Subject: Seafloor rover for year-long oxygen measurements

Our institute needs an unmanned, battery-powered crawler rover for the deep-sea floor. It should measure how much oxygen the mud takes up, station after station, for a year with no ship overhead. We need one a year at most.

At each station it lowers two open-bottomed chambers into the mud, each enclosing at least 500 cm². It stirs and measures for 16 hours, draws them out and moves on by 0.70 m. We want 100 stations in the year. The running gear must not yet have passed the ground that it measures. The mud has a shear strength of 1 to 3 kPa. The chambers must cut 70 mm deep in all of it, also where the ground there lies 80 mm lower than where the rover stands. In the softest mud the ruts should stay under about 15 mm.

It works at 6,000 m and about 2 °C. It must fit within 3.0 x 2.0 x 1.7 m and weigh no more than 1,200 kg in air. In seawater it should weigh no more than 80 kg.

The ship's crane lifts it by one shackle, which needs a 50 mm eye. Reckon with three times the weight in a swell. Our launching frame sets it down and the crane recovers it, so it needs no release gear of its own.

It also carries two still cameras with lamps, a turbidity sensor and an acoustic modem. Our water probe is 105 mm across and weighs 14 kg. Our current profiler weighs 20 kg and must look upward with a clear view.

This is a premium instrument. Price matters much less than a full year's data and getting the rover back. We have to be able to open it, change the batteries and swap a failed unit between missions.

**Design reasoning**

**What the mud allows**

The weight in water decides most things here. Heavy, the rover sinks; light, it can't push a chamber in. I aim at 70 kg, or 687 N, which leaves some trim below the 80 kg allowed.

The chambers need untouched ground, so they go ahead of the front wheels. Under the body they would have nearly the whole weight to push against, but the front wheels would already have passed the spot. The chambers stand 815 mm ahead of the front axle, and the axles are 800 mm apart. I keep the batteries low and aft, and estimate the centre of weight in water at 450 mm behind the front axle. Pushing down then lifts the nose at 687 x 1,150 / 2,415 = 327 N. Pulling out lifts the tail at 687 x 450 / 815 = 379 N. I limit the lifts to 280 N in and 320 N out, and move one chamber at a time.

With the weight that far forward, each front wheel carries about 190 N. Mud of 1 kPa bears roughly 5.1 kPa, so the wheel needs 0.037 m² of contact. On a 550 mm wheel 492 mm wide, taken without notches, that is 76 mm of length, or a rut of 76² / 550 = 10 mm. Four wheels on the same outer axles would put 247 N on each front one and make ruts of 18 mm. Six wheels of half the width would make 42 mm. So I take six wide wheels. Tracks would spread the load better still, but they bring many joints that must run in grit for a year.

**Wheels and drives**

A sealed hollow wheel would have to withstand 610 bar. Solid polypropylene needs no shell and slightly more than floats. One wheel is about 0.10 m³, or 91 kg, and that is the price: the six weigh over half a tonne in air. Each is a stack of six 82 mm plates, faced and routed, which needs no mould for one rover a year. Twelve notches grip the mud, and the middle two plates are turned by half a pitch. Cold and pressure shorten the stack by an estimated 3.3 mm, so six tie rods with titanium disc springs keep it clamped.

At a traction coefficient of one, a front wheel needs 190 x 0.275 = 52 N m. An 81 mm planetary gearmotor gives 60 N m, and 120 at peak, at 1.5 rpm. A dry motor can would take 61 MPa on its end, which is 354 kN over an 86 mm bore, and its shaft seal would face the full depth. I fill the drive with oil instead. Two compensators hold it 0.35 bar over the sea, so an acetal can and an ordinary lip seal serve. The lip runs on a ceramic sleeve.

The worst load on a drive comes on deck. I allow 4.4 kN on a wheel, twice its share of the weight. That acts 202 mm outside the outer bearing and puts 12.5 kN on it, against some 21 kN static capacity for a 6011 in ordinary bearing steel, and somewhat less in the stainless steel used here. The 50 mm titanium shaft sees about 69 MPa just outside that bearing.

**Frame and flotation**

The frame is welded from 50 mm grade 2 titanium tube, sawn, mitred and coped, and flooded so that no tube has to resist pressure. I estimate 124 kg. The same frame in stainless steel would weigh 94 kg more in water and need another 0.18 m³ of foam. Plates and lugs are cut by laser. Screws wetted by the sea are titanium too, so there is no galvanic couple in the structure.

The crane takes a 15 mm yoke in the middle. At 3 g and 1,350 kg it carries 39.7 kN; the two 37 mm sections beside the 50 mm eye see 39,700 / 1,110 = 36 MPa. Flat stays lead the chassis load up to it.

Four float boxes lie on the deck in two rows. They hold 0.44 m³ of syntactic foam at 0.52 g/cm³, which lifts about 224 kg. Each box has a flooded bay between its two blocks and a bolted lid, so the blocks can be sawn to trim after weighing in a tank. The profiler looks up between the rows.

Four eyes on the floats are for tag lines, not for the crane at 3 g. A bought eye nut with a 40 mm eye would let in the 22 mm pin of a 4.75 t shackle. So the eyes are turned from titanium with a 12 mm hole, which passes a 10 mm line but neither the crane's hook nor its shackles.

**Getting an edge into the mud**

A thick acrylic wall would displace too much mud. Only a rolled titanium ring goes in, 1.5 mm thick and 290 mm across. Its two faces have 0.145 m² in the mud at 80 mm depth. I take a little under half the shear strength as friction, or 68 N per kPa, and 25 N for pushing water out through the vent. Mud of 3 kPa then takes 229 N.

Each chamber hangs by two push rods from an acetal carriage on two guide rods. A Tr20x4 screw drives it and locks itself, so no brake is needed. At 1,000 N and a friction of 0.15 the screw takes about 2.1 N m; the motor gives 2.5. The stroke is 440 mm: 270 to level ground, 80 into it, and 90 for hollows. A sediment probe in the lid ends the stroke, backed by a current limit and a tilt sensor.

Acetal shrinks by about 0.5 per cent in the deep. Carriage, roof and base are all acetal, so the rods keep pace with them. The base slides on its frame in radial slots.

**Dry housings, supply and leads**

Batteries and controller must stay dry. Three titanium tubes, 160 mm outside, have 104 mm seats for their caps. At 61 MPa the hoop stress in a seat is 2 x 61 x 80² / (80² - 52²) = 211 MPa. With half of that lengthwise the equivalent stress is 183 MPa, against a yield of 275. The caps are 65 mm thick, with two O-rings each.

Two lithium packs of 25.2 V and 117 Ah hold 5.9 kWh. A station takes 39 Wh, most of it for the stirrers, and a year's sleep 0.9 kWh: 4.8 kWh for 100 stations. The controller fuses each group of loads, switches all but the modem, and talks over eight separate RS-485 segments, so one flooded plug silences only its own.

Cables run outside the tubes to wet-mate plugs. Leads to the lids hang in loops long enough for the stroke. Oil hoses link each compensator to the four drives on its side. Motors, bearings, seals, connectors, foam and instruments are bought.

**Assembly and service**

The frame is welded first. Drives are built on the bench and bolted to the axle plates. The pressure housings go into their saddles before the floats close the deck, and the towers are lowered in complete. Floats, outboard instruments and plugs follow, then the wheels, each held to its shaft by one cross bolt. Last come oil filling and the tank trim. Every electrical unit outside the housings has its own plug. Two of a cap's own screws jack it out. With both caps off and its lead freed at the front, a pack slides out at the rear; ahead of the right one the controller leaves too little room.

**Against the brief**

- Length: missed, 3.10 m over frame and rear camera. The deck must lose 0.11 m at the rear, out of the floats' flooded bays, and the rear axle and both batteries must move forward; the nose then lifts sooner, and the tail may too, which has to be worked out. Width 1.91 m and height about 1.63 m over the lift cables: met.
- Mass in air: missed, an estimated 1,350 kg. The wide solid wheels cause it. At least 33 kg must come out of each, as flooded pockets in its plates, for the foam that replaces their lift adds some 23 kg in all, and the two plates added against ruts 24 kg; the plates' strength has to be worked out, and the rover weighed.
- Weight in water: 70 kg by calculation, to be trimmed and tested in the tank. How foam, plastic and the sea's density change at depth has to be worked out for the trim.
- 6,000 m: calculated for the housings; these and the oil-filled drives, with their driver boards, must be pressure-tested.
- Chamber area: met, 647 cm² inside the ring's 287 mm bore.
- 70 mm deep in 3 kPa: 80 mm by estimate, to be tested. Dips of 80 mm: met, with 90.
- Drawing out: not shown. After 16 hours mud of 3 kPa may grip with its full strength, 0.145 x 3,000 = 435 N, but the lifts stop at 320 N, as the tail lifts at 379 N. The pull has to be measured after such a rest; the ring may need a slippery coating, or the rover its weight farther aft and a higher limit on the lifts.
- Ruts under 15 mm: 10 mm by estimate when driving, but on a plain rim. The notches open 14.5 of every 30 degrees, up to 26 mm deep, so this isn't shown: they must shrink, and the ruts be worked out with them and tested. Missed where a chamber is drawn out: that loads a front wheel with about 250 N and presses it some 18 mm in. Each front wheel needs a seventh 82 mm plate on its outside, open round the hub: 574 mm wide, it sinks an estimated 85² / 550 = 13 mm on a plain rim, and the rover becomes 1.97 m wide. The tie rods' springs, the bearings and the shaft have to be worked out again for it, and the 250 N too if the mud grips harder.
- Untouched ground: met; the chambers stand 395 mm clear ahead of the front wheels.
- Steps of 0.70 m: met, 146 degrees of a wheel, less slip.
- 100 stations in a year: 4.8 of 5.9 kWh, but at rated capacity. What the cells give at 2 °C after a year has to be worked out from their maker's curves, and a pack added if that is under 4.8; endurance to be tested.
- Crane at 3 g by a 50 mm eye: to be tested; only the section beside the eye is worked out here, and yoke and frame need a proof lift.
- Opening and swapping between missions: to be tried with the first change of batteries.
- Instruments: all carried, the profiler with a clear view upward.
- Cost: not costed.

Some weak spots remain. In mud of 5 kPa the edge stops at 55 to 60 mm. The bulkhead connectors aren't keyed against each other, so each lead needs its port's name on a label at both ends; the labels aren't drawn yet. The wheels have no brakes and must be chocked on deck; as the ship rolls, the rover also needs a deck cradle with wheel stops, and lashings round its frame.

The model that follows doesn't have these changes yet. Length, wheel mass, notches and front wheel width hold up its release. The cradle is separate gear, needed before the rover goes aboard.

design.py (build123d, millimetres) builds the pieces and their assembly, and ends with product, the parts list, where each made piece names the folder of its shop programs. Its other words: bodies: what moves as one, the first standing still; joins: how the copies of a body hold; joints: a tree, each at 0 in the pose drawn; stops: copies that meet at the end of a range; couples: gears, screws, belts and cables; rolls: how it runs on the floor; cables: drawn only; order: each copy with the way it comes from, and how far; show: about six seconds of the product at work; along: threaded on before the wire is fixed; digs: goes into the ground; yearly: how many are made in a year; spec: the ratings, loads, sizes and flows of such a product; drives: what moves each axis; tools: tool points with their payload; tolerances: datums, sizes and fits that matter, by piece. Part 1 of 5:

FILE: design.py
"""Deep-sea rover: six solid wheels, four floats and two benthic chambers on a flooded titanium frame."""

import math
from typing import NamedTuple

from build123d import *


UP, DOWN = (0, 0, 1), (0, 0, -1)
FORE, AFT = (-1, 0, 0), (1, 0, 0)
LEFT, RIGHT = (0, -1, 0), (0, 1, 0)
SIDES = (-1, 1)
ON_BASE = (Align.CENTER, Align.CENTER, Align.MIN)

# ---- Threads and screws. What the sea wets is titanium. Every thread in metal without a lock nut gets thread lock, and the others PTFE paste.
PITCH = {3: 0.5, 4: 0.7, 5: 0.8, 6: 1.0, 8: 1.25, 10: 1.5, 12: 1.75, 20: 2.5}
CLEAR = {3: 3.4, 4: 4.5, 5: 5.5, 6: 6.6, 8: 9, 10: 11, 12: 13.5}
HEAD = {3: 5.5, 4: 7, 5: 8.5, 6: 10, 8: 13, 10: 16}
KEY = {3: 2.5, 4: 3, 5: 4, 6: 5, 8: 6, 10: 8}
FLATS = {6: 10, 8: 13, 10: 16, 12: 18}
PORT_THREAD, PORT_PITCH, PORT_LENGTH = 11.11, 1.27, 25  # 7/16-20 UNF of a micro circular bulkhead connector with the long shank
SLEEVE_THREAD, SLEEVE_PITCH = 15.5, 1.5  # its locking sleeve
PORT_HEX, PORT_TOP, PLUG_TOP, PLUG_D = 7, 26, 56, 26
OIL_THREAD, OIL_PITCH, OIL_LENGTH, BLEED_LENGTH, NIPPLE_TOP = 9.73, 0.907, 20, 15, 21  # G1/8
HOSE_BORE, BARB_D = 4, 4.8
INLINE_D, INLINE_GRIP, INLINE_L = 15.5, 0.5, 45  # the rubber body of an in-line connector, which is moulded onto its lead
CORD, GROOVE_DEPTH, GROOVE_WIDTH = 3, 2.4, 4  # O-rings and their grooves
WASHER, LARGE_WASHER, TIE_WASHER, PIVOT_WASHER = (6.4, 12, 1.6), (8.4, 24, 2), (10.5, 30, 2.5), (10.5, 40, 1.5)  # M6, M8 and M10, under what bears hard on plastic
ROOF_SHIM, LUG_SHIM = (8.4, 16, 1.6), (10.5, 20, 2)  # M8 and M10; a thicker or thinner one takes up what the welding leaves


class Drill(NamedTuple):
    """Holes of one size and direction. With a pitch they are tapped to depth, and drilled on by run_out."""

    spots: list
    along: tuple
    d: float
    depth: float
    pitch: float = 0
    run_out: float = 0
    seat: tuple = ()  # counterbore: diameter, depth
    sink: float = 0  # countersink of 90 degrees: diameter


def polar(radius, angle):
    return radius * math.cos(math.radians(angle)), radius * math.sin(math.radians(angle))


def circle_of(count, radius, z, start=0):
    return [(*polar(radius, start + 360 * k / count), z) for k in range(count)]


def tapped(spots, along, size, depth, blind=True):
    return Drill(spots, along, size, depth, PITCH[size], 4 * PITCH[size] if blind else 0)


# ---- Running gear; sizes called _Y are measured outward from the rover's middle
WHEEL_D, PLATE_T, WHEEL_PLATES, WHEEL_FACE_Y = 550, 82, 6, 905
WHEEL_BACK_Y = WHEEL_FACE_Y - WHEEL_PLATES * PLATE_T
AXLE_Z, AXLES = WHEEL_D / 2, (0, 800, 1600)
WHEEL_TURNS = (93, 73, 85)
NOTCHES, NOTCH_ROOT_R, NOTCH_AT, STEEP_FLANK, SHALLOW_FLANK = 12, 247, 20, 2.5, 12
NOTCH_FILLET = 5.5
STAGGER = 180 / NOTCHES
TIE_RODS, TIE_R, TIE_SEAT_D, TIE_SEAT_DEPTH, TIE_LENGTH, TIE_NUT_H = 6, 172, 24, 36, 525, 13.5
# The plates shrink by 3.3 in all at 2 C and 610 bar. Each rod's disc springs are drawn up by 6 to 1150 N, and then still give 545 N: friction carries 150 N m
DISCS, DISC_D, DISC_BORE, DISC_T, DISC_STEP = 20, 20, 10.2, 1.25, 1.45  # in series, as drawn up
INSERT_D, INSERT_PITCH, INSERT_L = 12, 1.5, 15  # the hub's screws draw up on these, metal to metal
SHAFT_D, WHEEL_BORE = 50, 50.4
NOSE_BORE = 280  # the two back plates are open round the drive
HUB_D, HUB_FLANGE_T, HUB_BOSS_D, HUB_H, HUB_DISC_T, HUB_SPACER_D = 165, 8, 92, 40, 5, 158
HUB_SCREWS, HUB_SCREW_R, HUB_TURN, CROSS_BOLT_H, CROSS_SEAT_R = 5, 64, 62, 26, 42
HUB_Y = WHEEL_FACE_Y + 2 * HUB_DISC_T
TIE_HOLES = Drill(circle_of(TIE_RODS, TIE_R, PLATE_T), DOWN, CLEAR[10], PLATE_T)
HUB_HOLES = Drill(circle_of(HUB_SCREWS, HUB_SCREW_R, HUB_FLANGE_T), DOWN, CLEAR[8], HUB_FLANGE_T)
HUB_CROSS_HOLE = Drill([(HUB_BOSS_D / 2, 0, CROSS_BOLT_H)], FORE, 10.2, HUB_BOSS_D / 2, seat=(18, HUB_BOSS_D / 2 - CROSS_SEAT_R))
HUB_CROSS_THREAD = tapped([(-HUB_BOSS_D / 2, 0, CROSS_BOLT_H)], AFT, 10, (HUB_BOSS_D - SHAFT_D) / 2 + 1, blind=False)
HUB_PROFILE = [(SHAFT_D / 2 + 1, 0), (HUB_D / 2 - 0.5, 0), (HUB_D / 2, 0.5), (HUB_D / 2, HUB_FLANGE_T - 0.5), (HUB_D / 2 - 0.5, HUB_FLANGE_T),
               (HUB_BOSS_D / 2 + 1, HUB_FLANGE_T), (HUB_BOSS_D / 2, HUB_FLANGE_T + 1), (HUB_BOSS_D / 2, HUB_H - 1), (HUB_BOSS_D / 2 - 1, HUB_H),
               (SHAFT_D / 2 + 2, HUB_H), (SHAFT_D / 2, HUB_H - 2), (SHAFT_D / 2, 1)]

# ---- Frame
TUBE_D, TUBE_WALL, COPE_PLAY, COPE_BACK, FLOOD_D, FLOOD_SINK = 50, 3, 0.1, 10, 8, 9.5
TUBE_R = TUBE_D / 2
EDGE_BREAK = 0.4  # cut edges that a hand, sling or cable meets: large plates and open tube ends are chamfered, small pieces tumbled
DECK_Z, LOWER_Z, KEEL_Z = 870, 575, 400
SIDE_Y, INNER_Y = 842, 330
MIDDLE_X, DECK_HALF = 742, 1190
FRONT_X, REAR_X = MIDDLE_X - DECK_HALF, MIDDLE_X + DECK_HALF
POST_OFF, RAIL_OVERHANG = 185, 32
POSTS_X = [x + s * POST_OFF for x in AXLES for s in SIDES]
STRUTS_X = (-66, 680, 1550)
STRUT_LENGTH = math.hypot(SIDE_Y - INNER_Y, DECK_Z - LOWER_Z)
STRUT_ANGLE = math.degrees(math.atan2(DECK_Z - LOWER_Z, SIDE_Y - INNER_Y))
GUARD_X, GUARD_Y, GUARD_POST_Y = -1105, 565, 527
AXLE_PLATE_T, AXLE_PLATE_R, FLAT_T = 15, 105, 10
YOKE_HALF, YOKE_EYE_H, YOKE_EYE_D, YOKE_EYE_R = INNER_Y + TUBE_R, 225, 50, 62
STAY_W, STAY_POST_W, STAY_HEAD, STAY_FOOT = 34, 50, (200, 50), (110, 10)  # the stays carry the chassis from the yoke, at 3 g in a crane
LUG_T, LUG_H = 6, 40
BEARER_W = 60
# The eyes on the floats take tag lines alone; the crane takes the yoke, and lashings go round the frame. A rib under each eye's bearer leads 12 kN into both rails, twice what the rover's weight would put on it
RIB_H, RIB_OFF, RIB_HORN = 40, 20, 20
BAND_W, BAND_T, BANDS_X = 12, 0.7, (568, 1080)

# ---- Wheel drive
SHAFT_PLAY = 0.06
BEARING_BORE, BEARING_D, BEARING_W = 55, 90, 18  # 6011, on js6 and in H7
SEAL_D, SEAL_W, WHEEL_SLEEVE_L = 72, 8, 16  # lip seal 55 x 72 x 8; it runs on a ceramic sleeve, which is bonded on after the bearing
PILOT_D, NOSE_D, MOUNT_D, MOUNT_T, MOUNT_R = 130, 110, 180, 12, 77
MOUNT_Y = INNER_Y + AXLE_PLATE_T / 2
HOUSING_Y, NOSE_Y, BEARINGS_Y = 323, 482, (338, 448)
SHOULDER_Y = BEARINGS_Y[1] + BEARING_W
SEAL_Y, WHEEL_SLEEVE_Y = SHOULDER_Y + 11, SHOULDER_Y + 2.5
HOUSING_PROFILE = [(BEARING_D / 2 + 1, HOUSING_Y), (PILOT_D / 2 - 1, HOUSING_Y), (PILOT_D / 2, HOUSING_Y + 1), (PILOT_D / 2, MOUNT_Y),
                   (MOUNT_D / 2 - 0.5, MOUNT_Y), (MOUNT_D / 2, MOUNT_Y + 0.5), (MOUNT_D / 2, MOUNT_Y + MOUNT_T - 0.5), (MOUNT_D / 2 - 0.5, MOUNT_Y + MOUNT_T),
                   (NOSE_D / 2 + 4, MOUNT_Y + MOUNT_T), (NOSE_D / 2, MOUNT_Y + MOUNT_T + 4), (NOSE_D / 2, NOSE_Y - 2), (NOSE_D / 2 - 2, NOSE_Y),
                   (30, NOSE_Y), (30, SEAL_Y), (SEAL_D / 2, SEAL_Y), (SEAL_D / 2, SHOULDER_Y + 2), (SEAL_D / 2 + 1, SHOULDER_Y),
                   (BEARING_D / 2, SHOULDER_Y), (BEARING_D / 2, HOUSING_Y + 2.5)]
CAN_SCREW_R, CAN_FLANGE_D, CAN_FLANGE_T, CAN_D, CAN_BORE, CAN_END_Y, CAN_END_T, CAN_PORT_R = 56, 128, 12, 98, 86, 84, 22, 22
MOTOR_FACE_Y, MOTOR_SCREW_R, MOTOR_PILOT_D = HOUSING_Y - 12, 32.5, 50
MOUNT_HOLES = Drill(circle_of(4, MOUNT_R, MOUNT_Y + MOUNT_T, 45), DOWN, CLEAR[10], MOUNT_T)
HOUSING_THREADS = tapped(circle_of(8, CAN_SCREW_R, HOUSING_Y), UP, 6, 13)  # in turn for the can and for the motor flange
# Four screws of its own clamp the motor flange metal to metal, which holds 260 N m; a dowel clocks it, and would bear the motor's peak alone
DOWEL_D, DOWEL_L, DOWEL_SEAT, DOWEL_XY = 6, 16, 10, polar(CAN_SCREW_R, 22.5)
DOWEL_PILOT, DOWEL_HOLE = (Drill([(*DOWEL_XY, HOUSING_Y)], UP, d, depth) for d, depth in ((DOWEL_D - 0.2, DOWEL_SEAT + 2), (DOWEL_D, DOWEL_SEAT)))
HOUSING_BLEED = Drill([(0, NOSE_D / 2, 385)], LEFT, OIL_THREAD, (NOSE_D - BEARING_D) / 2 + 0.5, OIL_PITCH, seat=(16, 1))
SPIGOT_R, SPIGOT_Y, SPIGOT_GROOVE_Y = BEARING_D / 2 - 0.04, BEARINGS_Y[0] - 0.4, HOUSING_Y + 5
MOTOR_FLANGE_PROFILE = [(MOTOR_PILOT_D / 2 + 0.5, MOTOR_FACE_Y), (CAN_FLANGE_D / 2 - 0.5, MOTOR_FACE_Y), (CAN_FLANGE_D / 2, MOTOR_FACE_Y + 0.5),
                        (CAN_FLANGE_D / 2, HOUSING_Y), (SPIGOT_R, HOUSING_Y), (SPIGOT_R, SPIGOT_Y - 1), (SPIGOT_R - 0.6, SPIGOT_Y),
                        (39.5, SPIGOT_Y), (39.5, HOUSING_Y), (MOTOR_PILOT_D / 2, HOUSING_Y), (MOTOR_PILOT_D / 2, MOTOR_FACE_Y + 0.5)]
MOTOR_FLANGE_GROOVE = (BEARING_D / 2 - GROOVE_DEPTH, SPIGOT_GROOVE_Y, GROOVE_WIDTH)
MOTOR_FLANGE_HOLES = [Drill(circle_of(4, r, MOTOR_FACE_Y, start), UP, CLEAR[6], HOUSING_Y - MOTOR_FACE_Y) for r, start in ((MOTOR_SCREW_R, 45), (CAN_SCREW_R, 0))]
MOTOR_FLANGE_SEATS = Drill(circle_of(4, CAN_SCREW_R, MOTOR_FACE_Y, 45), UP, CLEAR[6], HOUSING_Y - MOTOR_FACE_Y, seat=(11, 6.5))
MOTOR_FLANGE_DOWEL_HOLE = Drill([(*DOWEL_XY, MOTOR_FACE_Y)], UP, DOWEL_D + 0.1, HOUSING_Y - MOTOR_FACE_Y)
MOTOR_FLANGE_OIL_WAYS = Drill(circle_of(4, 35, MOTOR_FACE_Y), UP, 6, HOUSING_Y - MOTOR_FACE_Y, seat=(15, 2))  # the seats lead round the gearbox's rim, from the can to the bearings
CAN_RING = 88
CAN_PROFILE = [(0, CAN_END_Y), (CAN_D / 2 - 2, CAN_END_Y), (CAN_D / 2, CAN_END_Y + 2), (CAN_D / 2, MOTOR_FACE_Y - CAN_FLANGE_T),
               (CAN_FLANGE_D / 2, MOTOR_FACE_Y - CAN_FLANGE_T), (CAN_FLANGE_D / 2, MOTOR_FACE_Y), (CAN_RING / 2 + CORD + 0.2, MOTOR_FACE_Y),
               (CAN_RING / 2 + CORD + 0.2, MOTOR_FACE_Y - GROOVE_DEPTH), (CAN_BORE / 2, MOTOR_FACE_Y - GROOVE_DEPTH),
               (CAN_BORE / 2, CAN_END_Y + CAN_END_T), (0, CAN_END_Y + CAN_END_T)]
CAN_HOLES = Drill(circle_of(4, CAN_SCREW_R, MOTOR_FACE_Y), DOWN, CLEAR[6], CAN_FLANGE_T)
CAN_PORTS = [Drill([(CAN_PORT_R, 0, CAN_END_Y)], UP, PORT_THREAD, CAN_END_T, PORT_PITCH),
             *[Drill([(x, y, CAN_END_Y)], UP, OIL_THREAD, CAN_END_T, OIL_PITCH) for x, y in ((-CAN_PORT_R, 0), (0, CAN_BORE / 2 - 6))]]  # connector, oil and bleed plug
SHAFT_START_Y, SHAFT_END_Y = 332, HUB_Y + HUB_H - 3
SOCKET_D, SOCKET_DEPTH, SOCKET_KEY, SOCKET_KEY_TO, SOCKET_KEY_DEPTH = 24, 44, 8, 15.3, 35  # DIN 6885, 8 x 7
SOCKET_RELIEF = (SOCKET_KEY_TO + 0.3, SHAFT_START_Y + SOCKET_KEY_DEPTH, 5)  # the slotting tool runs out into it
SHAFT_HOLLOW_D, SHAFT_HOLLOW_DEPTH, SHAFT_COLLAR_D = 38, 50, 63
SHAFT_R = (SHAFT_D - SHAFT_PLAY) / 2
SHAFT_PROFILE = [(0, SHAFT_START_Y + SOCKET_DEPTH), (SOCKET_D / 2, SHAFT_START_Y + SOCKET_DEPTH), (SOCKET_D / 2, SHAFT_START_Y + 1), (SOCKET_D / 2 + 1, SHAFT_START_Y),
                 (BEARING_BORE / 2 - 1, SHAFT_START_Y), (BEARING_BORE / 2, SHAFT_START_Y + 1), (BEARING_BORE / 2, BEARINGS_Y[0] + BEARING_W),
                 (SHAFT_COLLAR_D / 2, BEARINGS_Y[0] + BEARING_W), (SHAFT_COLLAR_D / 2, BEARINGS_Y[1]), (BEARING_BORE / 2, BEARINGS_Y[1]),
                 (BEARING_BORE / 2, SHOULDER_Y), (SHAFT_R, WHEEL_SLEEVE_Y), (SHAFT_R, SHAFT_END_Y - 1), (SHAFT_R - 1, SHAFT_END_Y),
                 (SHAFT_HOLLOW_D / 2 + 1, SHAFT_END_Y), (SHAFT_HOLLOW_D / 2, SHAFT_END_Y - 1), (SHAFT_HOLLOW_D / 2, SHAFT_END_Y - SHAFT_HOLLOW_DEPTH), (0, SHAFT_END_Y - SHAFT_HOLLOW_DEPTH)]
SHAFT_CROSS_HOLE = Drill([(SHAFT_D / 2, 0, HUB_Y + CROSS_BOLT_H)], FORE, 10.2, SHAFT_D)
WHEEL_MOTOR = dict(box_d=81, box_length=115, motor_d=60, length=176, pilot_d=MOTOR_PILOT_D, shaft_d=SOCKET_D, shaft_length=55, key=(SOCKET_KEY, SOCKET_KEY_TO, 28), screw=6, screw_r=MOTOR_SCREW_R)

# ---- Boards
BOARD_T, BOARD_HOLE, SUPPLY_VOLTS = 1.6, 3.2, 25.2
DRIVER_D, DRIVER_SCREW_R, DRIVER_SCREW_START, DRIVER_BOSS_H = 66, 23, 90, 6
DRIVER_WINDOW, DRIVER_WINDOW_R, DRIVER_WINDOW_XY = (8, 24), 2, (1.5, 5.5)  # it passes the motor's plug, JST XH with 8 ways, 22.4 x 5.75
DRIVER_FEED, DRIVER_MOTOR = (CAN_PORT_R, 0), (-23, 5)  # the middles of its two sockets
CONTROL_L, CONTROL_W, HEADER_X, HEADER_STEP = 220, 90, 90, 14
FRONT_HEADERS, REAR_HEADERS = ([(s * HEADER_X, (2.5 - row) * HEADER_STEP) for row in rows] for s, rows in zip(SIDES, ((0, 3, 5, 1, 4), (0, 1, 4, 5, 3, 2))))  # in the order of the caps' ports
LEAK_HEADER = (-HEADER_X, HEADER_STEP / 2)
CONTROL_HOLES = [(x * (CONTROL_L / 2 - 5), y * (CONTROL_W / 2 - 5)) for x in (-1, 0, 1) for y in SIDES]

# ---- Floats
FLOAT_L, FLOAT_W, FLOAT_H, FLOAT_GAP, FLOAT_Y = 1190, 556, 292, 32, 586
FLOAT_Z = DECK_Z + TUBE_R + LUG_T
FLOATS_X = [MIDDLE_X + s * (FLOAT_L + FLOAT_GAP) / 2 for s in SIDES]
ANGLE_W, ANGLE_T, SKIN_T, SKIN_PLAY = 45, 2, 4, 2  # the skins grow in the sun and shrink in the deep
SKIN_L, SKIN_W, SKIN_H = FLOAT_L - 2 * (ANGLE_T + SKIN_PLAY), FLOAT_W - 2 * (ANGLE_T + SKIN_PLAY), FLOAT_H - 2 * (ANGLE_T + SKIN_T)
STRAP_X, STRAP_W, STRAP_L, FLOAT_STUD_L = 480, 50, FLOAT_W - 2 * ANGLE_W, 340
FLOAT_BOLTS_Y = (-80, 160)  # from the float's middle, outward
# After a weighing in the tank the blocks are sawn to suit: 70 kg in seawater
FRONT_FOAM_L, REAR_FOAM_L, FOAM_W, FOAM_END = 374, 352, SKIN_W - 2 * SKIN_T - 2, SKIN_L / 2 - SKIN_T - 1
CONE_PROFILE = [(0, 0), (32, 0), (32, 3), (17, 36), (0, 36)]
CONE_THREAD = tapped([(0, 0, 0)], UP, 12, 22)
EYE_R, EYE_H, EYE_HOLE_D, EYE_HOLE_H, EYE_SINK = 15, 58, 12, 42, 22  # too narrow for the crane's hook and shackles
EYE_PROFILE = [(0, 0), (EYE_R, 0), (EYE_R, EYE_H - 2), (EYE_R - 2, EYE_H), (0, EYE_H)]
EYE_HOLES = [Drill([(0, EYE_R, EYE_HOLE_H)], LEFT, EYE_HOLE_D, 2 * EYE_R, sink=EYE_SINK),
             Drill([(0, -EYE_R, EYE_HOLE_H)], RIGHT, EYE_HOLE_D - 1, 5, sink=EYE_SINK)]  # the far mouth is only countersunk

# ---- Chamber towers
TOWER_X, TOWER_Y, TOWER_W, TOWER_FOOT_Z, TOWER_TOP_Z = -815, 285, 410, 531, 1192
BOX_W, BOX_WALL, BOX_R, DECK_T = 40, 2, 5, 20
POST_XY = (TOWER_W - BOX_W) / 2
BASE_Z, ROOF_Z, CARRIAGE_Z = TOWER_FOOT_Z + BOX_W, TOWER_TOP_Z - DECK_T, 1112
GUIDE_D, GUIDE_X, GUIDE_SEAT, PUSH_D, PUSH_Y = 20, 170, 10, 25, 115
GUIDE_L = ROOF_Z - BASE_Z - DECK_T + 2 * GUIDE_SEAT - 0.5
OPENING_L, OPENING_W = 256, 170
BUSH_D, BUSH_L, BUSH_FLANGE_D, BUSH_FLANGE_T, BUSH_PLAY = 23, 21.5, 30, 1.5, 0.3
CARRIAGE_PLAY = 4  # to the posts and to the cable panel
CARRIAGE_NOTCH, WAIST, WAIST_R = (BOX_W + CARRIAGE_PLAY, 58), 35, 250
# Acetal shrinks 0.5 per cent in the deep. The base plate slides on the rails, kept central by its four radial slots; the posts' free tops follow the roof
NOTCH_PLAY, BASE_BOLT_Y, BASE_SLOT = 2, 120, (14, 8.5)
BASE_BOLTS = [(s * POST_XY, t * BASE_BOLT_Y) for s in SIDES for t in SIDES]
COUPLERS_XY = [(s * 140, -s * 145) for s in (1, -1)]
COUPLER_HOLES = Drill([(*at, DECK_T) for at in COUPLERS_XY], DOWN, INLINE_D - INLINE_GRIP, DECK_T)
BASE_RINGS_R, BASE_RING_W, BASE_RING_DEPTH = (138, 165), 2, 1
# A block round each rod lies on the base plate. It is drawn about the rod, with x toward its screw
ROD_FOOT = dict(size=(60, 40, 16), middle=7, bore=GUIDE_D + 0.3, screw=24)
ROD_GUIDE = dict(size=(90, 50, 24), middle=25, bore=PUSH_D + 0.6, screw=35)
BASE_THREADS = tapped([(s * x, s * y, DECK_T) for s in SIDES for x, y in ((GUIDE_X - ROD_FOOT["screw"], 0), (0, PUSH_Y + ROD_GUIDE["screw"]))], DOWN, 6, DECK_T, blind=False)
STROKE_DOWN = 440  # 350 on level ground, and 90 more for a hollow or a break of slope
PLATE_SLEEVE_D, LUG_SLEEVE_D, SLEEVE_WALL, SLEEVE_PLAY = 14, 16, 2.5, 0.25  # welded in and dressed flush, so that the bolts don't crush the posts
POST_HOLES = [Drill([(BOX_W / 2, 0, ROOF_Z + DECK_T / 2 - TOWER_FOOT_Z)], FORE, PLATE_SLEEVE_D + SLEEVE_PLAY, BOX_W),
              Drill([(0, BOX_W / 2, DECK_Z - TOWER_FOOT_Z)], LEFT, LUG_SLEEVE_D + SLEEVE_PLAY, BOX_W)]
PANEL_Z, PANEL_H = 980, 165
PANEL_POST_HOLES = [POST_HOLES[0], Drill([(0, BOX_W / 2, z - TOWER_FOOT_Z) for z in (DECK_Z, PANEL_Z)], LEFT, LUG_SLEEVE_D + SLEEVE_PLAY, BOX_W)]
TOWER_RAIL_HOLES = Drill([(0, BOX_W / 2, k * BASE_BOLT_Y) for k in (-1, 0, 1)], LEFT, CLEAR[8], BOX_W)  # those without a bolt flood the rail
EDGE_THREADS = [tapped([(s * (POST_XY - BOX_W / 2 - ROOF_SHIM[2]), t * POST_XY, DECK_T / 2) for t in SIDES], (-s, 0, 0), 8, 23) for s in SIDES]
PUSH_L = CARRIAGE_Z - 540
PUSH_THREADS = [tapped([(0, 0, 0)], UP, 8, 20), tapped([(0, 0, PUSH_L)], DOWN, 8, 20)]

# ---- Lift drive
LIFT_CAN_D, LIFT_CAN_BORE, LIFT_CAN_H, LIFT_LID_T, COLLAR_D, COLLAR_H = 77, 69, 314, 12, 92, 40
BLOCK_R, BLOCK_H, BLOCK_SCREW_R, CAN_PIN_H, BLOCK_GROOVE_H = LIFT_CAN_BORE / 2 - 0.05, 48, 25, 12, 23
BLOCK_FOOT_R, BLOCK_FOOT_H = BLOCK_R + 1, 16  # the can's mouth is wider than the O-ring, so that its screw holes pass clear of it
THRUST_BORE, THRUST_D, THRUST_W = 20, 42, 12  # 6004, on js6 and in H7
LAND_D, LIFT_SEAL_D, LIFT_SEAL_W, LIFT_SLEEVE_L = 25, 35, 7, 14  # lip seal 25 x 35 x 7, on a bonded ceramic sleeve
THRUST_H = BLOCK_H - THRUST_W
LIFT_SEAL_H, LIFT_SLEEVE_H = THRUST_H - 10, THRUST_H - LIFT_SLEEVE_L
BLOCK_PROFILE = [(14, 0), (BLOCK_FOOT_R - 0.5, 0), (BLOCK_FOOT_R, 0.5), (BLOCK_FOOT_R, BLOCK_FOOT_H), (BLOCK_R, BLOCK_FOOT_H + 1),
                 (BLOCK_R, BLOCK_H - 1), (BLOCK_R - 0.6, BLOCK_H), (THRUST_D / 2 + 0.5, BLOCK_H), (THRUST_D / 2, BLOCK_H - 0.5),
                 (THRUST_D / 2, THRUST_H), (LIFT_SEAL_D / 2 + 0.5, THRUST_H), (LIFT_SEAL_D / 2, THRUST_H - 1), (LIFT_SEAL_D / 2, LIFT_SEAL_H), (14, LIFT_SEAL_H)]
BLOCK_GROOVE = (LIFT_CAN_BORE / 2 - GROOVE_DEPTH, BLOCK_GROOVE_H, GROOVE_WIDTH)
LIFT_FLANGE_T, LIFT_FLANGE_SCREW_R, LIFT_MOTOR_SCREW_R, LIFT_PILOT_D = 12, 30.5, 22, 32
BLOCK_THREADS = [tapped(circle_of(4, BLOCK_SCREW_R, 0, 45), UP, 6, 12), tapped(circle_of(4, LIFT_FLANGE_SCREW_R, BLOCK_H), DOWN, 4, 10),
                 *[tapped([(s * BLOCK_FOOT_R, 0, CAN_PIN_H)], (-s, 0, 0), 5, 11) for s in SIDES]]
LIFT_FLANGE_PROFILE = [(LIFT_PILOT_D / 2, 0), (BLOCK_R - 0.5, 0), (BLOCK_R, 0.5), (BLOCK_R, LIFT_FLANGE_T - 1), (BLOCK_R - 0.6, LIFT_FLANGE_T),
                       (LIFT_PILOT_D / 2 + 0.5, LIFT_FLANGE_T), (LIFT_PILOT_D / 2, LIFT_FLANGE_T - 0.5)]
LIFT_FLANGE_HOLES = [Drill(circle_of(4, LIFT_MOTOR_SCREW_R, 0, 45), UP, CLEAR[4], LIFT_FLANGE_T, seat=(8, 5)), Drill(circle_of(4, LIFT_FLANGE_SCREW_R, 0), UP, CLEAR[4], LIFT_FLANGE_T)]
LIFT_OIL_AT = 22.5  # two crossing holes lead from the can to the bearing and the seal
LIFT_OIL_WAYS = [Drill([(*polar(30, LIFT_OIL_AT), 0)], UP, 4, LIFT_FLANGE_T), Drill([(*polar(BLOCK_R, LIFT_OIL_AT), 5)], (*polar(-1, LIFT_OIL_AT), 0), 3, 19)]
LIFT_MOUTH_R = BLOCK_FOOT_R + 0.05
LIFT_CAN_PROFILE = [(LIFT_MOUTH_R + 0.5, 0), (LIFT_CAN_D / 2, 0), (LIFT_CAN_D / 2, LIFT_CAN_H), (LIFT_CAN_BORE / 2 - 0.5, LIFT_CAN_H), (LIFT_CAN_BORE / 2 - 0.5, 72),
                    (LIFT_CAN_BORE / 2, 70), (LIFT_CAN_BORE / 2, BLOCK_FOOT_H + 4), (LIFT_MOUTH_R, BLOCK_FOOT_H + 1), (LIFT_MOUTH_R, 1.5)]
LIFT_CAN_HOLES, COLLAR_HOLES = ([Drill([(-s * d / 2, 0, CAN_PIN_H)], (s, 0, 0), CLEAR[5], 9) for s in SIDES] for d in (LIFT_CAN_D, COLLAR_D))
LIFT_LID_PROFILE = [(0, -3), (LIFT_CAN_BORE / 2 - 1.1, -3), (LIFT_CAN_BORE / 2 - 0.6, -2.5), (LIFT_CAN_BORE / 2 - 0.6, 0), (LIFT_CAN_D / 2, 0),
                    (LIFT_CAN_D / 2, LIFT_LID_T - 1), (LIFT_CAN_D / 2 - 1, LIFT_LID_T), (0, LIFT_LID_T)]
LIFT_PORT_Y, LIFT_OIL_Y, LIFT_BLEED_XY = -12, 13, (-22, 6)
LIFT_LID_PORTS = [Drill([(0, LIFT_PORT_Y, LIFT_LID_T)], DOWN, PORT_THREAD, LIFT_LID_T + 3, PORT_PITCH),
                  *[Drill([(x, y, LIFT_LID_T)], DOWN, OIL_THREAD, LIFT_LID_T + 3, OIL_PITCH) for x, y in ((0, LIFT_OIL_Y), LIFT_BLEED_XY)]]  # connector, oil and bleed plug
COLLAR_PROFILE = [(LIFT_CAN_D / 2 + 0.15, 0), (COLLAR_D / 2, 0), (COLLAR_D / 2, COLLAR_H - 1), (COLLAR_D / 2 - 1, COLLAR_H), (LIFT_CAN_D / 2 + 0.15, COLLAR_H)]
SPINDLE_DROP, SPINDLE_TOP, SCREW_END_D, SCREW_END_L, SCREW_PIN_D = 29, BLOCK_H + 5, 14, 24, 5
LIFT_SHAFT_D, LIFT_KEY, LIFT_KEY_TO, LIFT_KEY_DEPTH, LIFT_SOCKET_DEPTH = 12, 4, 7.8, 17, 23  # DIN 6885, 4 x 4
SPINDLE_PROFILE = [(0, SCREW_END_L + 2 - SPINDLE_DROP), (SCREW_END_D / 2, SCREW_END_L + 2 - SPINDLE_DROP), (SCREW_END_D / 2, 0.5 - SPINDLE_DROP), (SCREW_END_D / 2 + 0.5, -SPINDLE_DROP),
                   (LAND_D / 2 - 0.5, -SPINDLE_DROP), (LAND_D / 2, 0.5 - SPINDLE_DROP), (LAND_D / 2, LIFT_SLEEVE_H - 0.5), (LAND_D / 2 - 0.5, LIFT_SLEEVE_H), (THRUST_BORE / 2, LIFT_SLEEVE_H),
                   (THRUST_BORE / 2, SPINDLE_TOP - 0.5), (THRUST_BORE / 2 - 0.5, SPINDLE_TOP), (LIFT_SHAFT_D / 2 + 0.5, SPINDLE_TOP), (LIFT_SHAFT_D / 2, SPINDLE_TOP - 0.5),
                   (LIFT_SHAFT_D / 2, SPINDLE_TOP - LIFT_SOCKET_DEPTH), (0, SPINDLE_TOP - LIFT_SOCKET_DEPTH)]
SPINDLE_GROOVE = (9.5, BLOCK_H, 1.3)  # DIN 471, 20 x 1.2
SPINDLE_RELIEF = (LIFT_KEY_TO + 0.2, SPINDLE_TOP - LIFT_KEY_DEPTH - 4, 4)  # the slotting tool runs out into it
SCREW_PIN_H = SCREW_END_L / 2 - SPINDLE_DROP
SPINDLE_PIN_HOLE = Drill([(LAND_D / 2, 0, SCREW_PIN_H)], FORE, SCREW_PIN_D, LAND_D)
LIFT_MOTOR = dict(box_d=52, box_length=80, motor_d=52, length=176, pilot_d=LIFT_PILOT_D, shaft_d=LIFT_SHAFT_D, shaft_length=23, key=(LIFT_KEY, LIFT_KEY_TO, 14), screw=4, screw_r=LIFT_MOTOR_SCREW_R)
LEAD_D, LEAD, NUT_D, NUT_L, NUT_FLANGE_D, NUT_FLANGE_T, NUT_SCREW_R = 20, 4, 32, 28, 60, 8, 23  # Tr20x4
NUT_PLAY = 0.56  # a side, which makes 0.3 of backlash; the nut loses 0.15 of that as it shrinks in the deep
STOP_DISC_D, STOP_DISC_T = 30, 5
NUT_Z = CARRIAGE_Z + DECK_T
STROKE_UP = TOWER_TOP_Z - SPINDLE_DROP - NUT_Z - NUT_FLANGE_T
LEAD_END_Z = NUT_Z + NUT_FLANGE_T - NUT_L - STROKE_DOWN
SENSOR_XY, SENSOR_BLOCK, SENSOR_SCREWS_X, SENSOR_BLOCK_OFF = (-128, -119), (84, 36, 16), (-20, 42), 11
SWITCH_XY = (110, 95)
ROOF_HOLES = [Drill(circle_of(4, BLOCK_SCREW_R, DECK_T, 45), DOWN, CLEAR[6], DECK_T), Drill([(*SENSOR_XY, DECK_T)], DOWN, 22, DECK_T),
              tapped([(SENSOR_XY[0] + x, SENSOR_XY[1], DECK_T) for x in SENSOR_SCREWS_X], DOWN, 6, DECK_T, blind=False), tapped([(*SWITCH_XY, DECK_T)], DOWN, 12, DECK_T, blind=False)]
ROOF_BORE = 30
CARRIAGE_HOLES = [tapped(circle_of(4, NUT_SCREW_R, DECK_T), DOWN, 6, DECK_T, blind=False), Drill([(0, s * PUSH_Y, DECK_T) for s in SIDES], DOWN, CLEAR[8], DECK_T)]
SENSOR_BLOCK_HOLES = [Drill([(0, 0, SENSOR_BLOCK[2])], DOWN, 20, SENSOR_BLOCK[2], 1.5), Drill([(x, 0, SENSOR_BLOCK[2]) for x in SENSOR_SCREWS_X], DOWN, CLEAR[6], SENSOR_BLOCK[2], seat=(13, 8.5))]

# ---- Chamber
CHAMBER_D, CHAMBER_WALL, CHAMBER_H, LID_D, LID_SPIGOT = 290, 6, 140, 296, 5
LID_Z = CARRIAGE_Z - PUSH_L - DECK_T
CHAMBER_Z = LID_Z - CHAMBER_H
CHAMBER_BORE = CHAMBER_D - 2 * CHAMBER_WALL
# Only the ring enters the mud: a thin skirt, flush with the chamber. It takes 68 N for each kPa of shear strength to go 80 in
RING_T, RING_DROP, RING_LAP, RING_BED, RING_BEVEL, RING_LAND, DIG_DEPTH = 1.5, 110, 25, 1, 6, 0.3, 80  # it is bedded in polyurethane, which lets the acrylic shrink
RING_BORE, EDGE_Z = CHAMBER_D - 2 * RING_T, CHAMBER_Z - RING_DROP
RING_BREAK = 0.2  # on both sides of the land: the edge parts mud, and cuts no hand on deck
RING_LAND_R = RING_BORE / 2 + RING_BREAK
CHAMBER_SEAT, CHAMBER_FOOT, CHAMBER_LAND = CHAMBER_BORE + 4, RING_BORE - 2 * RING_BED, RING_BORE - 0.5  # cast tube strays by 3 on its bore, so both ends are turned
CHAMBER_PROFILE = [(CHAMBER_BORE / 2, 0), (CHAMBER_FOOT / 2, 0), (CHAMBER_FOOT / 2, RING_LAP - 7), (CHAMBER_LAND / 2, RING_LAP - 4), (CHAMBER_LAND / 2, RING_LAP),
                   (CHAMBER_D / 2, RING_LAP), (CHAMBER_D / 2, CHAMBER_H), (CHAMBER_SEAT / 2, CHAMBER_H), (CHAMBER_SEAT / 2, CHAMBER_H - LID_SPIGOT - 1), (CHAMBER_BORE / 2, CHAMBER_H - LID_SPIGOT - 3)]
RING_PROFILE = [(RING_BORE / 2, RING_BREAK - RING_DROP), (RING_LAND_R, -RING_DROP), (RING_LAND_R + RING_LAND, -RING_DROP), (RING_LAND_R + RING_LAND + RING_BREAK, RING_BREAK - RING_DROP),
                (CHAMBER_D / 2, RING_BEVEL - RING_DROP), (CHAMBER_D / 2, RING_LAP - EDGE_BREAK), (CHAMBER_D / 2 - EDGE_BREAK, RING_LAP), (RING_BORE / 2 + EDGE_BREAK, RING_LAP), (RING_BORE / 2, RING_LAP - EDGE_BREAK)]
VENT_X, VENT_D, VENT_T, VENT_STEM, VENT_LIFT, OPTODE_X, FEED_XY = 80, 64, 3, 16, 10, -80, (-45, -50)
VENT_BOSS_D, VENT_BOSS_H = 50, 7  # the seat of a V-ring, size 50; the poppet's 1.1 N in water press its soft lip onto the lid
INLET_XY, INLET_STEM, SALT_XY = (-45, 60), 6, (45, -55)  # water leaves by the poppet as the chamber goes in, and enters by the inlet valve as it comes out
DEPTH_X, DEPTH_REACH = -112, LID_Z + DECK_T - EDGE_Z - DIG_DEPTH  # the probe's tip meets the mud when the edge is in
LID_T = DECK_T + LID_SPIGOT
LID_HOLES = [Drill([(0, s * PUSH_Y, DECK_T) for s in SIDES], DOWN, CLEAR[8], LID_T), Drill([(0, 0, DECK_T), (OPTODE_X, 0, DECK_T), (*SALT_XY, DECK_T)], DOWN, 20, LID_T, 1.5),
             Drill([(VENT_X, 0, DECK_T)], DOWN, VENT_STEM + 0.3, LID_T), Drill([(u + x, v + y, z) for u, v in ((VENT_X, 0), INLET_XY) for x, y, z in circle_of(4, 20, DECK_T, 45)], DOWN, 15, LID_T),
             Drill([(*FEED_XY, DECK_T)], DOWN, OIL_THREAD, LID_T, OIL_PITCH), Drill([(*INLET_XY, DECK_T)], DOWN, INLET_STEM, LID_T),
             tapped([(DEPTH_X, 0, DECK_T)], DOWN, 12, LID_T, blind=False)]
LID_RING = 12  # an O-ring under each push rod seals its screw's hole
LID_RING_SEATS = Drill(LID_HOLES[0].spots, DOWN, LID_RING + 2 * CORD + 0.2, GROOVE_DEPTH)
VENT_END, VENT_TOP = -LID_T - VENT_LIFT, VENT_BOSS_H + VENT_T
VENT_PROFILE = [(0, VENT_END - 16), (5, VENT_END - 16), (6, VENT_END - 15), (6, VENT_END), (VENT_STEM / 2, VENT_END), (VENT_STEM / 2, 0), (VENT_BOSS_D / 2 - 0.5, 0), (VENT_BOSS_D / 2, 0.5),
                (VENT_BOSS_D / 2, VENT_BOSS_H), (VENT_D / 2, VENT_BOSS_H), (VENT_D / 2, VENT_TOP - 1), (VENT_D / 2 - 1, VENT_TOP), (0, VENT_TOP)]
VENT_RELIEF = (4.7, VENT_END - 3.5, 3.5)
STIR_SHAFT_D, STIR_SHAFT_L, STIR_HUB_D, STIR_HUB_H, STIR_SOCKET, STIR_ROD_D, STIR_ROD_L, STIR_RODS_H = 8, 76, 24, 40, 16, 6, 200, (6, 15)
STIR_HUB_Z = LID_Z + DECK_T - STIR_SHAFT_L + STIR_SOCKET - STIR_HUB_H
STIR_HUB_PROFILE = [(0, 0), (STIR_HUB_D / 2 - 1, 0), (STIR_HUB_D / 2, 1), (STIR_HUB_D / 2, STIR_HUB_H - 1), (STIR_HUB_D / 2 - 1, STIR_HUB_H), (0, STIR_HUB_H)]
STIR_HUB_HOLES = [Drill([(0, 0, STIR_HUB_H)], DOWN, STIR_SHAFT_D + 0.1, STIR_SOCKET), Drill([(STIR_HUB_D / 2, 0, STIR_RODS_H[0])], FORE, STIR_ROD_D + 0.1, STIR_HUB_D),
                  Drill([(0, STIR_HUB_D / 2, STIR_RODS_H[1])], LEFT, STIR_ROD_D + 0.1, STIR_HUB_D), tapped([(STIR_HUB_D / 2, 0, STIR_HUB_H - 8)], FORE, 4, 9, blind=False),
                  tapped([(0, STIR_HUB_D / 2, STIR_RODS_H[0])], LEFT, 4, 10, blind=False), tapped([(STIR_HUB_D / 2, 0, STIR_RODS_H[1])], FORE, 4, 10, blind=False)]

# ---- Pressure housings
# At 610 bar the tubes bear 183 MPa at their seats, two thirds of the metal's yield, and the caps 140 beside their ports, 210 at a port's very edge.
HULL_D, HULL_BORE, HULL_SEAT, HULL_L, CONTROL_TUBE_L, CAP_T, CAP_SPIGOT, CAP_SCREW_R, CAP_PORT_R = 160, 103, 104, 660, 480, 35, 30, 68, 36


def hull_profile(length):
    end = [(HULL_BORE / 2, CAP_SPIGOT + 4), (HULL_SEAT / 2, CAP_SPIGOT + 2), (HULL_SEAT / 2, 3), (HULL_SEAT / 2 + 1, 0), (HULL_D / 2, 0)]
    return [*end, *[(r, length - z) for r, z in reversed(end)]]


def hull_threads(length):
    return [tapped(circle_of(4, CAP_SCREW_R, z, 45), along, 6, 12) for z, along in ((0, UP), (length, DOWN))]


CAP_R, CAP_RING = HULL_SEAT / 2 - 0.04, 98
CAP_PROFILE = [(0, -CAP_SPIGOT), (CAP_R - 1, -CAP_SPIGOT), (CAP_R, 1 - CAP_SPIGOT), (CAP_R, -1.5), (CAP_R + 0.8, 0), (HULL_D / 2, 0), (HULL_D / 2, CAP_T - 2), (HULL_D / 2 - 2, CAP_T), (0, CAP_T)]
CAP_GROOVES = [(HULL_SEAT / 2 - GROOVE_DEPTH, z, GROOVE_WIDTH) for z in (-23, -13)]
CAP_HOLES = Drill(circle_of(4, CAP_SCREW_R, CAP_T, 45), DOWN, CLEAR[6], CAP_T)
JACK_THREADS = Drill(circle_of(2, CAP_SCREW_R, CAP_T), DOWN, 6, CAP_T, PITCH[6], seat=(11, 23))  # two of the cap's own screws jack it right out
RELIEF_THREAD_L, VALVE_PORT = 12, 3  # each housing has a valve: it lets out gas, is vented by hand before opening, and takes the vacuum test of the seals
BATTERY_PORTS, CONTROL_PORTS = (circle_of(count, CAP_PORT_R, CAP_T, 90) for count in (1, 6))
PACK_D, PAD_T, PAD_GAP, PAD_D, PAD_BORE, PAD_MOUTH = HULL_BORE - 0.8, 12, 8.5, 98, 64, 40  # the pads keep the pack off the ports, and open toward them
PACK_L = HULL_L - 2 * (CAP_SPIGOT + PAD_GAP)
RACK_T, RACK_W, RACK_L, RACK_FOOT_W, RACK_FOOT_H, RACK_DROP, RACK_STANDOFF, RACK_BEND = 3, 96, 310, 44, 18, 17, 10, 4
RACK_SCREWS_X, CONTROL_MID = (-12, 12), 190
RACK_THREADS = tapped([(x, 0, -CAP_SPIGOT) for x in RACK_SCREWS_X], UP, 5, 9)
SADDLE_W, SADDLE_T, SADDLE_H, SADDLE_BOLT, STRAP_EAR, CLAMP_GAP = 240, 40, 105, 105, 30, 1
HULL_Y, HULL_Z = 135, KEEL_Z + TUBE_R + SADDLE_H
SADDLE_HOLES = Drill([(s * SADDLE_BOLT, -SADDLE_H, SADDLE_T / 2) for s in SIDES], RIGHT, CLEAR[10], SADDLE_H)
SADDLE_CAP_HOLES = Drill([(s * SADDLE_BOLT, STRAP_EAR, SADDLE_T / 2) for s in SIDES], LEFT, CLEAR[10], STRAP_EAR)
SADDLE_BOLTS_Y = [s * HULL_Y + t * SADDLE_BOLT for s in SIDES for t in SIDES]

# ---- Instruments
CLAMP_T = 30
LAMP_D, LAMP_CLAMP = 74, dict(bore=74, width=112, height=60, corner=8)
CAMERA_D, CAMERA_CLAMP = 88, dict(bore=88, width=128, height=66, corner=28)
MODEM_SCREWS = (-20, 20)  # two screws keep the modem upright
LAMP_AT, LAMP_FRONT = (-332, -555, 750), 138
REAR_LAMP_AT = (FLOATS_X[1] + STRAP_X, 420, LAMP_AT[2])
LAMP_POST_D, LAMP_STUD_L = 20, 22  # the post is tacked to the frame with its clamp screwed home and aimed
LAMP_POST_H = FLOAT_Z - LUG_T - LAMP_AT[2] - LAMP_CLAMP["height"]
LAMP_POST_PROFILE = [(0, -LAMP_STUD_L), (4, -LAMP_STUD_L), (5, 1 - LAMP_STUD_L), (5, 0), (LAMP_POST_D / 2, 0), (LAMP_POST_D / 2, LAMP_POST_H), (0, LAMP_POST_H)]
LAMP_POST_RELIEF = (3.9, -3, 3)
ROD_D, ROD_WALL, ROD_XY, ROD_FOOT_Z = 22, 4, (-335, -392), 465
CAMERA_Z, CAMERA_DIP, CAMERA_YAW, CAMERA_FRONT, CAMERA_BACK, SPACER_T = 486, 52, 48, 110, 55, 12
ROD_HOLE = Drill([(0, ROD_D / 2, CAMERA_Z - ROD_FOOT_Z)], LEFT, 10.5, ROD_D)
SPACER_PROFILE = [(CLEAR[10] / 2, 0), (12, 0), (12, SPACER_T), (CLEAR[10] / 2, SPACER_T)]
GAUGE_X = -170
ISOLATOR_Y = -150  # on top of the rear tube, in reach of a hand or a submersible's arm
PROFILER_X, PROFILER_D, PROFILER_TOP, PROFILER_FOOT = -155, 176, 1278, 730
MODEM_Y = 150
BRACKET_T, BRACKET_BOLTS_X, TURBIDITY_XZ, STEADY_X = 12, (-555, -505), (-470, 730), -545  # the sensor looks level between the towers
CTD_YZ, CTD_D, CTD_LEAN, CTD_FRONT_X, CTD_REAR_X, CTD_CLAMPS_X = (-760, 698), 105, 28, 300, 1190, (560, 1115)
CTD_ROD_UP, CTD_ROD_X, HANGERS_X = 95, (520, 1150), (620, 1050)
CTD_ROD_YZ = (CTD_YZ[0] - polar(CTD_ROD_UP, CTD_LEAN)[1], CTD_YZ[1] + polar(CTD_ROD_UP, CTD_LEAN)[0])
DECK_LEADS_XZ, DECK_LEAD_Z = [(1315, 750), (1285, 700), (1020, 715)], 838
TIE_W, TIE_T, CAN_TIES_H, STRUT_TIES, RAIL_TIE_X, ROD_TIE_Z = 4.8, 1.3, (230, 250), (330, 360), 345, 680
CTD_CLAMP_W, CTD_CAP_H, CTD_SCREW_U, ROD_CAP_W, ROD_CAP_H, ROD_SCREW_U = 160, 72, 67, 96, 36, 22
CTD_CAP_HOLES = Drill([(s * CTD_SCREW_U, -CTD_CAP_H, CLAMP_T / 2) for s in SIDES], RIGHT, CLEAR[8], CTD_CAP_H)
CTD_BLOCK_HOLES = [tapped([(s * CTD_SCREW_U, CLAMP_GAP, CLAMP_T / 2) for s in SIDES], RIGHT, 8, 20),
                   Drill([(s * ROD_SCREW_U, 36, CLAMP_T / 2) for s in SIDES], RIGHT, CLEAR[8], CTD_ROD_UP - 36, seat=(15, 28))]
ROD_CAP_THREADS = tapped([(s * ROD_SCREW_U, CLAMP_GAP, CLAMP_T / 2) for s in SIDES], RIGHT, 8, ROD_CAP_H - CLAMP_GAP, blind=False)


class Tube(NamedTuple):
    """A frame tube along x between two nodes. An end is "square", "mitre" (long side at -y), or coped round a tube along "y" or "z"."""

    length: float
    start: str
    end: str
    bolts: tuple = ()
    wall: float = TUBE_WALL


def bolt_holes(places, along=DOWN):
    return Drill([(x, -TUBE_R * along[1], -TUBE_R * along[2]) for x in places], along, CLEAR[10], TUBE_D)

TUBES = {
    "Side rail": Tube(2 * DECK_HALF, "mitre", "mitre"),
    "End tube": Tube(2 * SIDE_Y, "mitre", "mitre", (bolt_holes([SIDE_Y]), bolt_holes([SIDE_Y + MODEM_Y + y for y in MODEM_SCREWS], LEFT))),
    "Middle tube": Tube(2 * SIDE_Y, "z", "z", wall=4),
    "Inner rail": Tube(DECK_HALF, "z", "z"),
    "Lower rail": Tube(POSTS_X[-1] - POSTS_X[0] + 2 * RAIL_OVERHANG, "square", "square", wall=5),
    "Chassis post": Tube(LOWER_Z - KEEL_Z, "mitre", "z"),
    "Bottom tube": Tube(2 * INNER_Y, "mitre", "mitre", (bolt_holes([INNER_Y + y for y in SADDLE_BOLTS_Y], LEFT),)),
    "Strut": Tube(STRUT_LENGTH, "z", "z"),
    "Keel": Tube(POSTS_X[0] - GUARD_X, "z", "z"),
    "Guard side": Tube(FRONT_X - GUARD_X, "mitre", "y"),
    "Guard front": Tube(2 * GUARD_Y, "mitre", "mitre"),
    "Guard post": Tube(DECK_Z - KEEL_Z, "mitre", "y"),
    "Guard sill": Tube(2 * GUARD_POST_Y, "mitre", "mitre"),
}


# ======== Features that many pieces share
def outline_of(points):
    with BuildSketch() as flat:
        with BuildLine():
            Polyline(*points, close=True)
        make_face()
    return flat.sketch


def turn(profile, *grooves):
    """Revolves a profile of (radius, z) about z, and cuts its grooves: (root radius, z, width)."""
    revolve(Plane.XZ * outline_of(profile), Axis.Z)
    for root, z, width in grooves:
        revolve(Plane.XZ * outline_of([(root, z), (root + 5, z), (root + 5, z + width), (root, z + width)]), Axis.Z, mode=Mode.SUBTRACT)


def drill(*sets):
    for holes in sets:
        with Locations(*[Plane(spot, z_dir=holes.along) for spot in holes.spots]):
            Cylinder(holes.d / 2, holes.depth, align=ON_BASE, mode=Mode.SUBTRACT)
            if holes.run_out:
                Cylinder(core_of(holes) / 2, holes.depth + holes.run_out, align=ON_BASE, mode=Mode.SUBTRACT)
            if holes.seat:
                Cylinder(holes.seat[0] / 2, holes.seat[1], align=ON_BASE, mode=Mode.SUBTRACT)
            if holes.sink:
                Cone(holes.sink / 2, 0, holes.sink / 2, align=ON_BASE, mode=Mode.SUBTRACT)


def core_of(holes):
    """The tap drill of a thread."""
    return round((holes.d - holes.pitch) * 20) / 20


def turned(profile, *holes, grooves=()):
    with BuildPart() as piece:
        turn(profile, *grooves)
        drill(*holes)
    return piece.part


def break_edges(piece):
    """Chamfers all the edges of its top and bottom faces."""
    chamfer(piece.faces().filter_by(Axis.Z).edges(), EDGE_BREAK)


def plate(outline, thickness, *holes, broken=False):
    with BuildPart() as piece:
        extrude(outline, thickness, dir=UP)
        if broken:
            break_edges(piece)
        drill(*holes)
    return piece.part


def panel(length, width, holes=(), hole_d=0):
    with BuildSketch() as flat:
        Rectangle(length, width)
        if holes:
            with Locations(*holes):
                Circle(hole_d / 2, mode=Mode.SUBTRACT)
    return flat.sketch


def corners_at(sketch, points):
    return [v for v in sketch.vertices() if any(math.hypot(v.X - x, v.Y - y) < 0.01 for x, y in points)]


def tangent(point, radius, way):
    """Where a line from the point touches a circle about the origin."""
    return polar(radius, math.degrees(math.atan2(point[1], point[0]) + way * math.acos(radius / math.hypot(*point))))


def keyway(width, reach, z, depth, relief):
    """A keyway in a blind bore, and the groove that it ends in: (radius, z, width)."""
    with Locations((0, 0, relief[1])):
        Cylinder(relief[0], relief[2], align=ON_BASE, mode=Mode.SUBTRACT)
    with Locations((0, 0, z)):
        Box(reach, width, depth, align=(Align.MIN, Align.CENTER, Align.MIN), mode=Mode.SUBTRACT)


# ======== Frame
def cope_axis(tube):
    return LEFT if "y" in (tube.start, tube.end) else DOWN


def flood_holes(tube):
    """Every closed tube floods and drains. Each wall is drilled and countersunk from outside."""
    if tube.start == "square" or tube.bolts or tube.length < 200:
        return ()
    along, places = cope_axis(tube), [tube.length - 120] + [120] * (tube.length > 700)
    ways = [(0, s * along[1], s * along[2]) for s in SIDES]
    return [Drill([(x, -TUBE_R * way[1], -TUBE_R * way[2]) for x in places], way, FLOOD_D, 2 * tube.wall, sink=FLOOD_SINK) for way in ways]


def frame_tube(tube):
    past = {"square": 0, "mitre": TUBE_R, "y": -COPE_BACK, "z": -COPE_BACK}
    with BuildPart() as piece:
        with BuildSketch(Plane.YZ.offset(-past[tube.start])):
            Circle(TUBE_R)
            Circle(TUBE_R - tube.wall, mode=Mode.SUBTRACT)
        extrude(amount=tube.length + past[tube.start] + past[tube.end])
        for kind, x, way in ((tube.start, 0, 1), (tube.end, tube.length, -1)):
            if kind == "mitre":
                split(bisect_by=Plane((x, 0, 0), z_dir=(way, -1, 0)))
            elif kind == "square":
                chamfer(piece.edges().filter_by_position(Axis.X, x - 0.1, x + 0.1), EDGE_BREAK)
            else:
                with Locations(Plane((x, 0, 0), z_dir=cope_axis(tube))):
                    Cylinder(TUBE_R + COPE_PLAY, 2 * TUBE_D, mode=Mode.SUBTRACT)
        drill(*tube.bolts, *flood_holes(tube))
    return piece.part


def make_side_rail():
    return frame_tube(TUBES["Side rail"])


def make_end_tube():
    return frame_tube(TUBES["End tube"])


def make_middle_tube():
    return frame_tube(TUBES["Middle tube"])


def make_inner_rail():
    return frame_tube(TUBES["Inner rail"])


def make_lower_rail():
    return frame_tube(TUBES["Lower rail"])


def make_chassis_post():
    return frame_tube(TUBES["Chassis post"])


def make_bottom_tube():
    return frame_tube(TUBES["Bottom tube"])


def make_strut():
    return frame_tube(TUBES["Strut"])


def make_keel():
    return frame_tube(TUBES["Keel"])


def make_guard_side():
    return frame_tube(TUBES["Guard side"])


def make_guard_front():
    return frame_tube(TUBES["Guard front"])


def make_guard_post():
    return frame_tube(TUBES["Guard post"])


def make_guard_sill():
    return frame_tube(TUBES["Guard sill"])
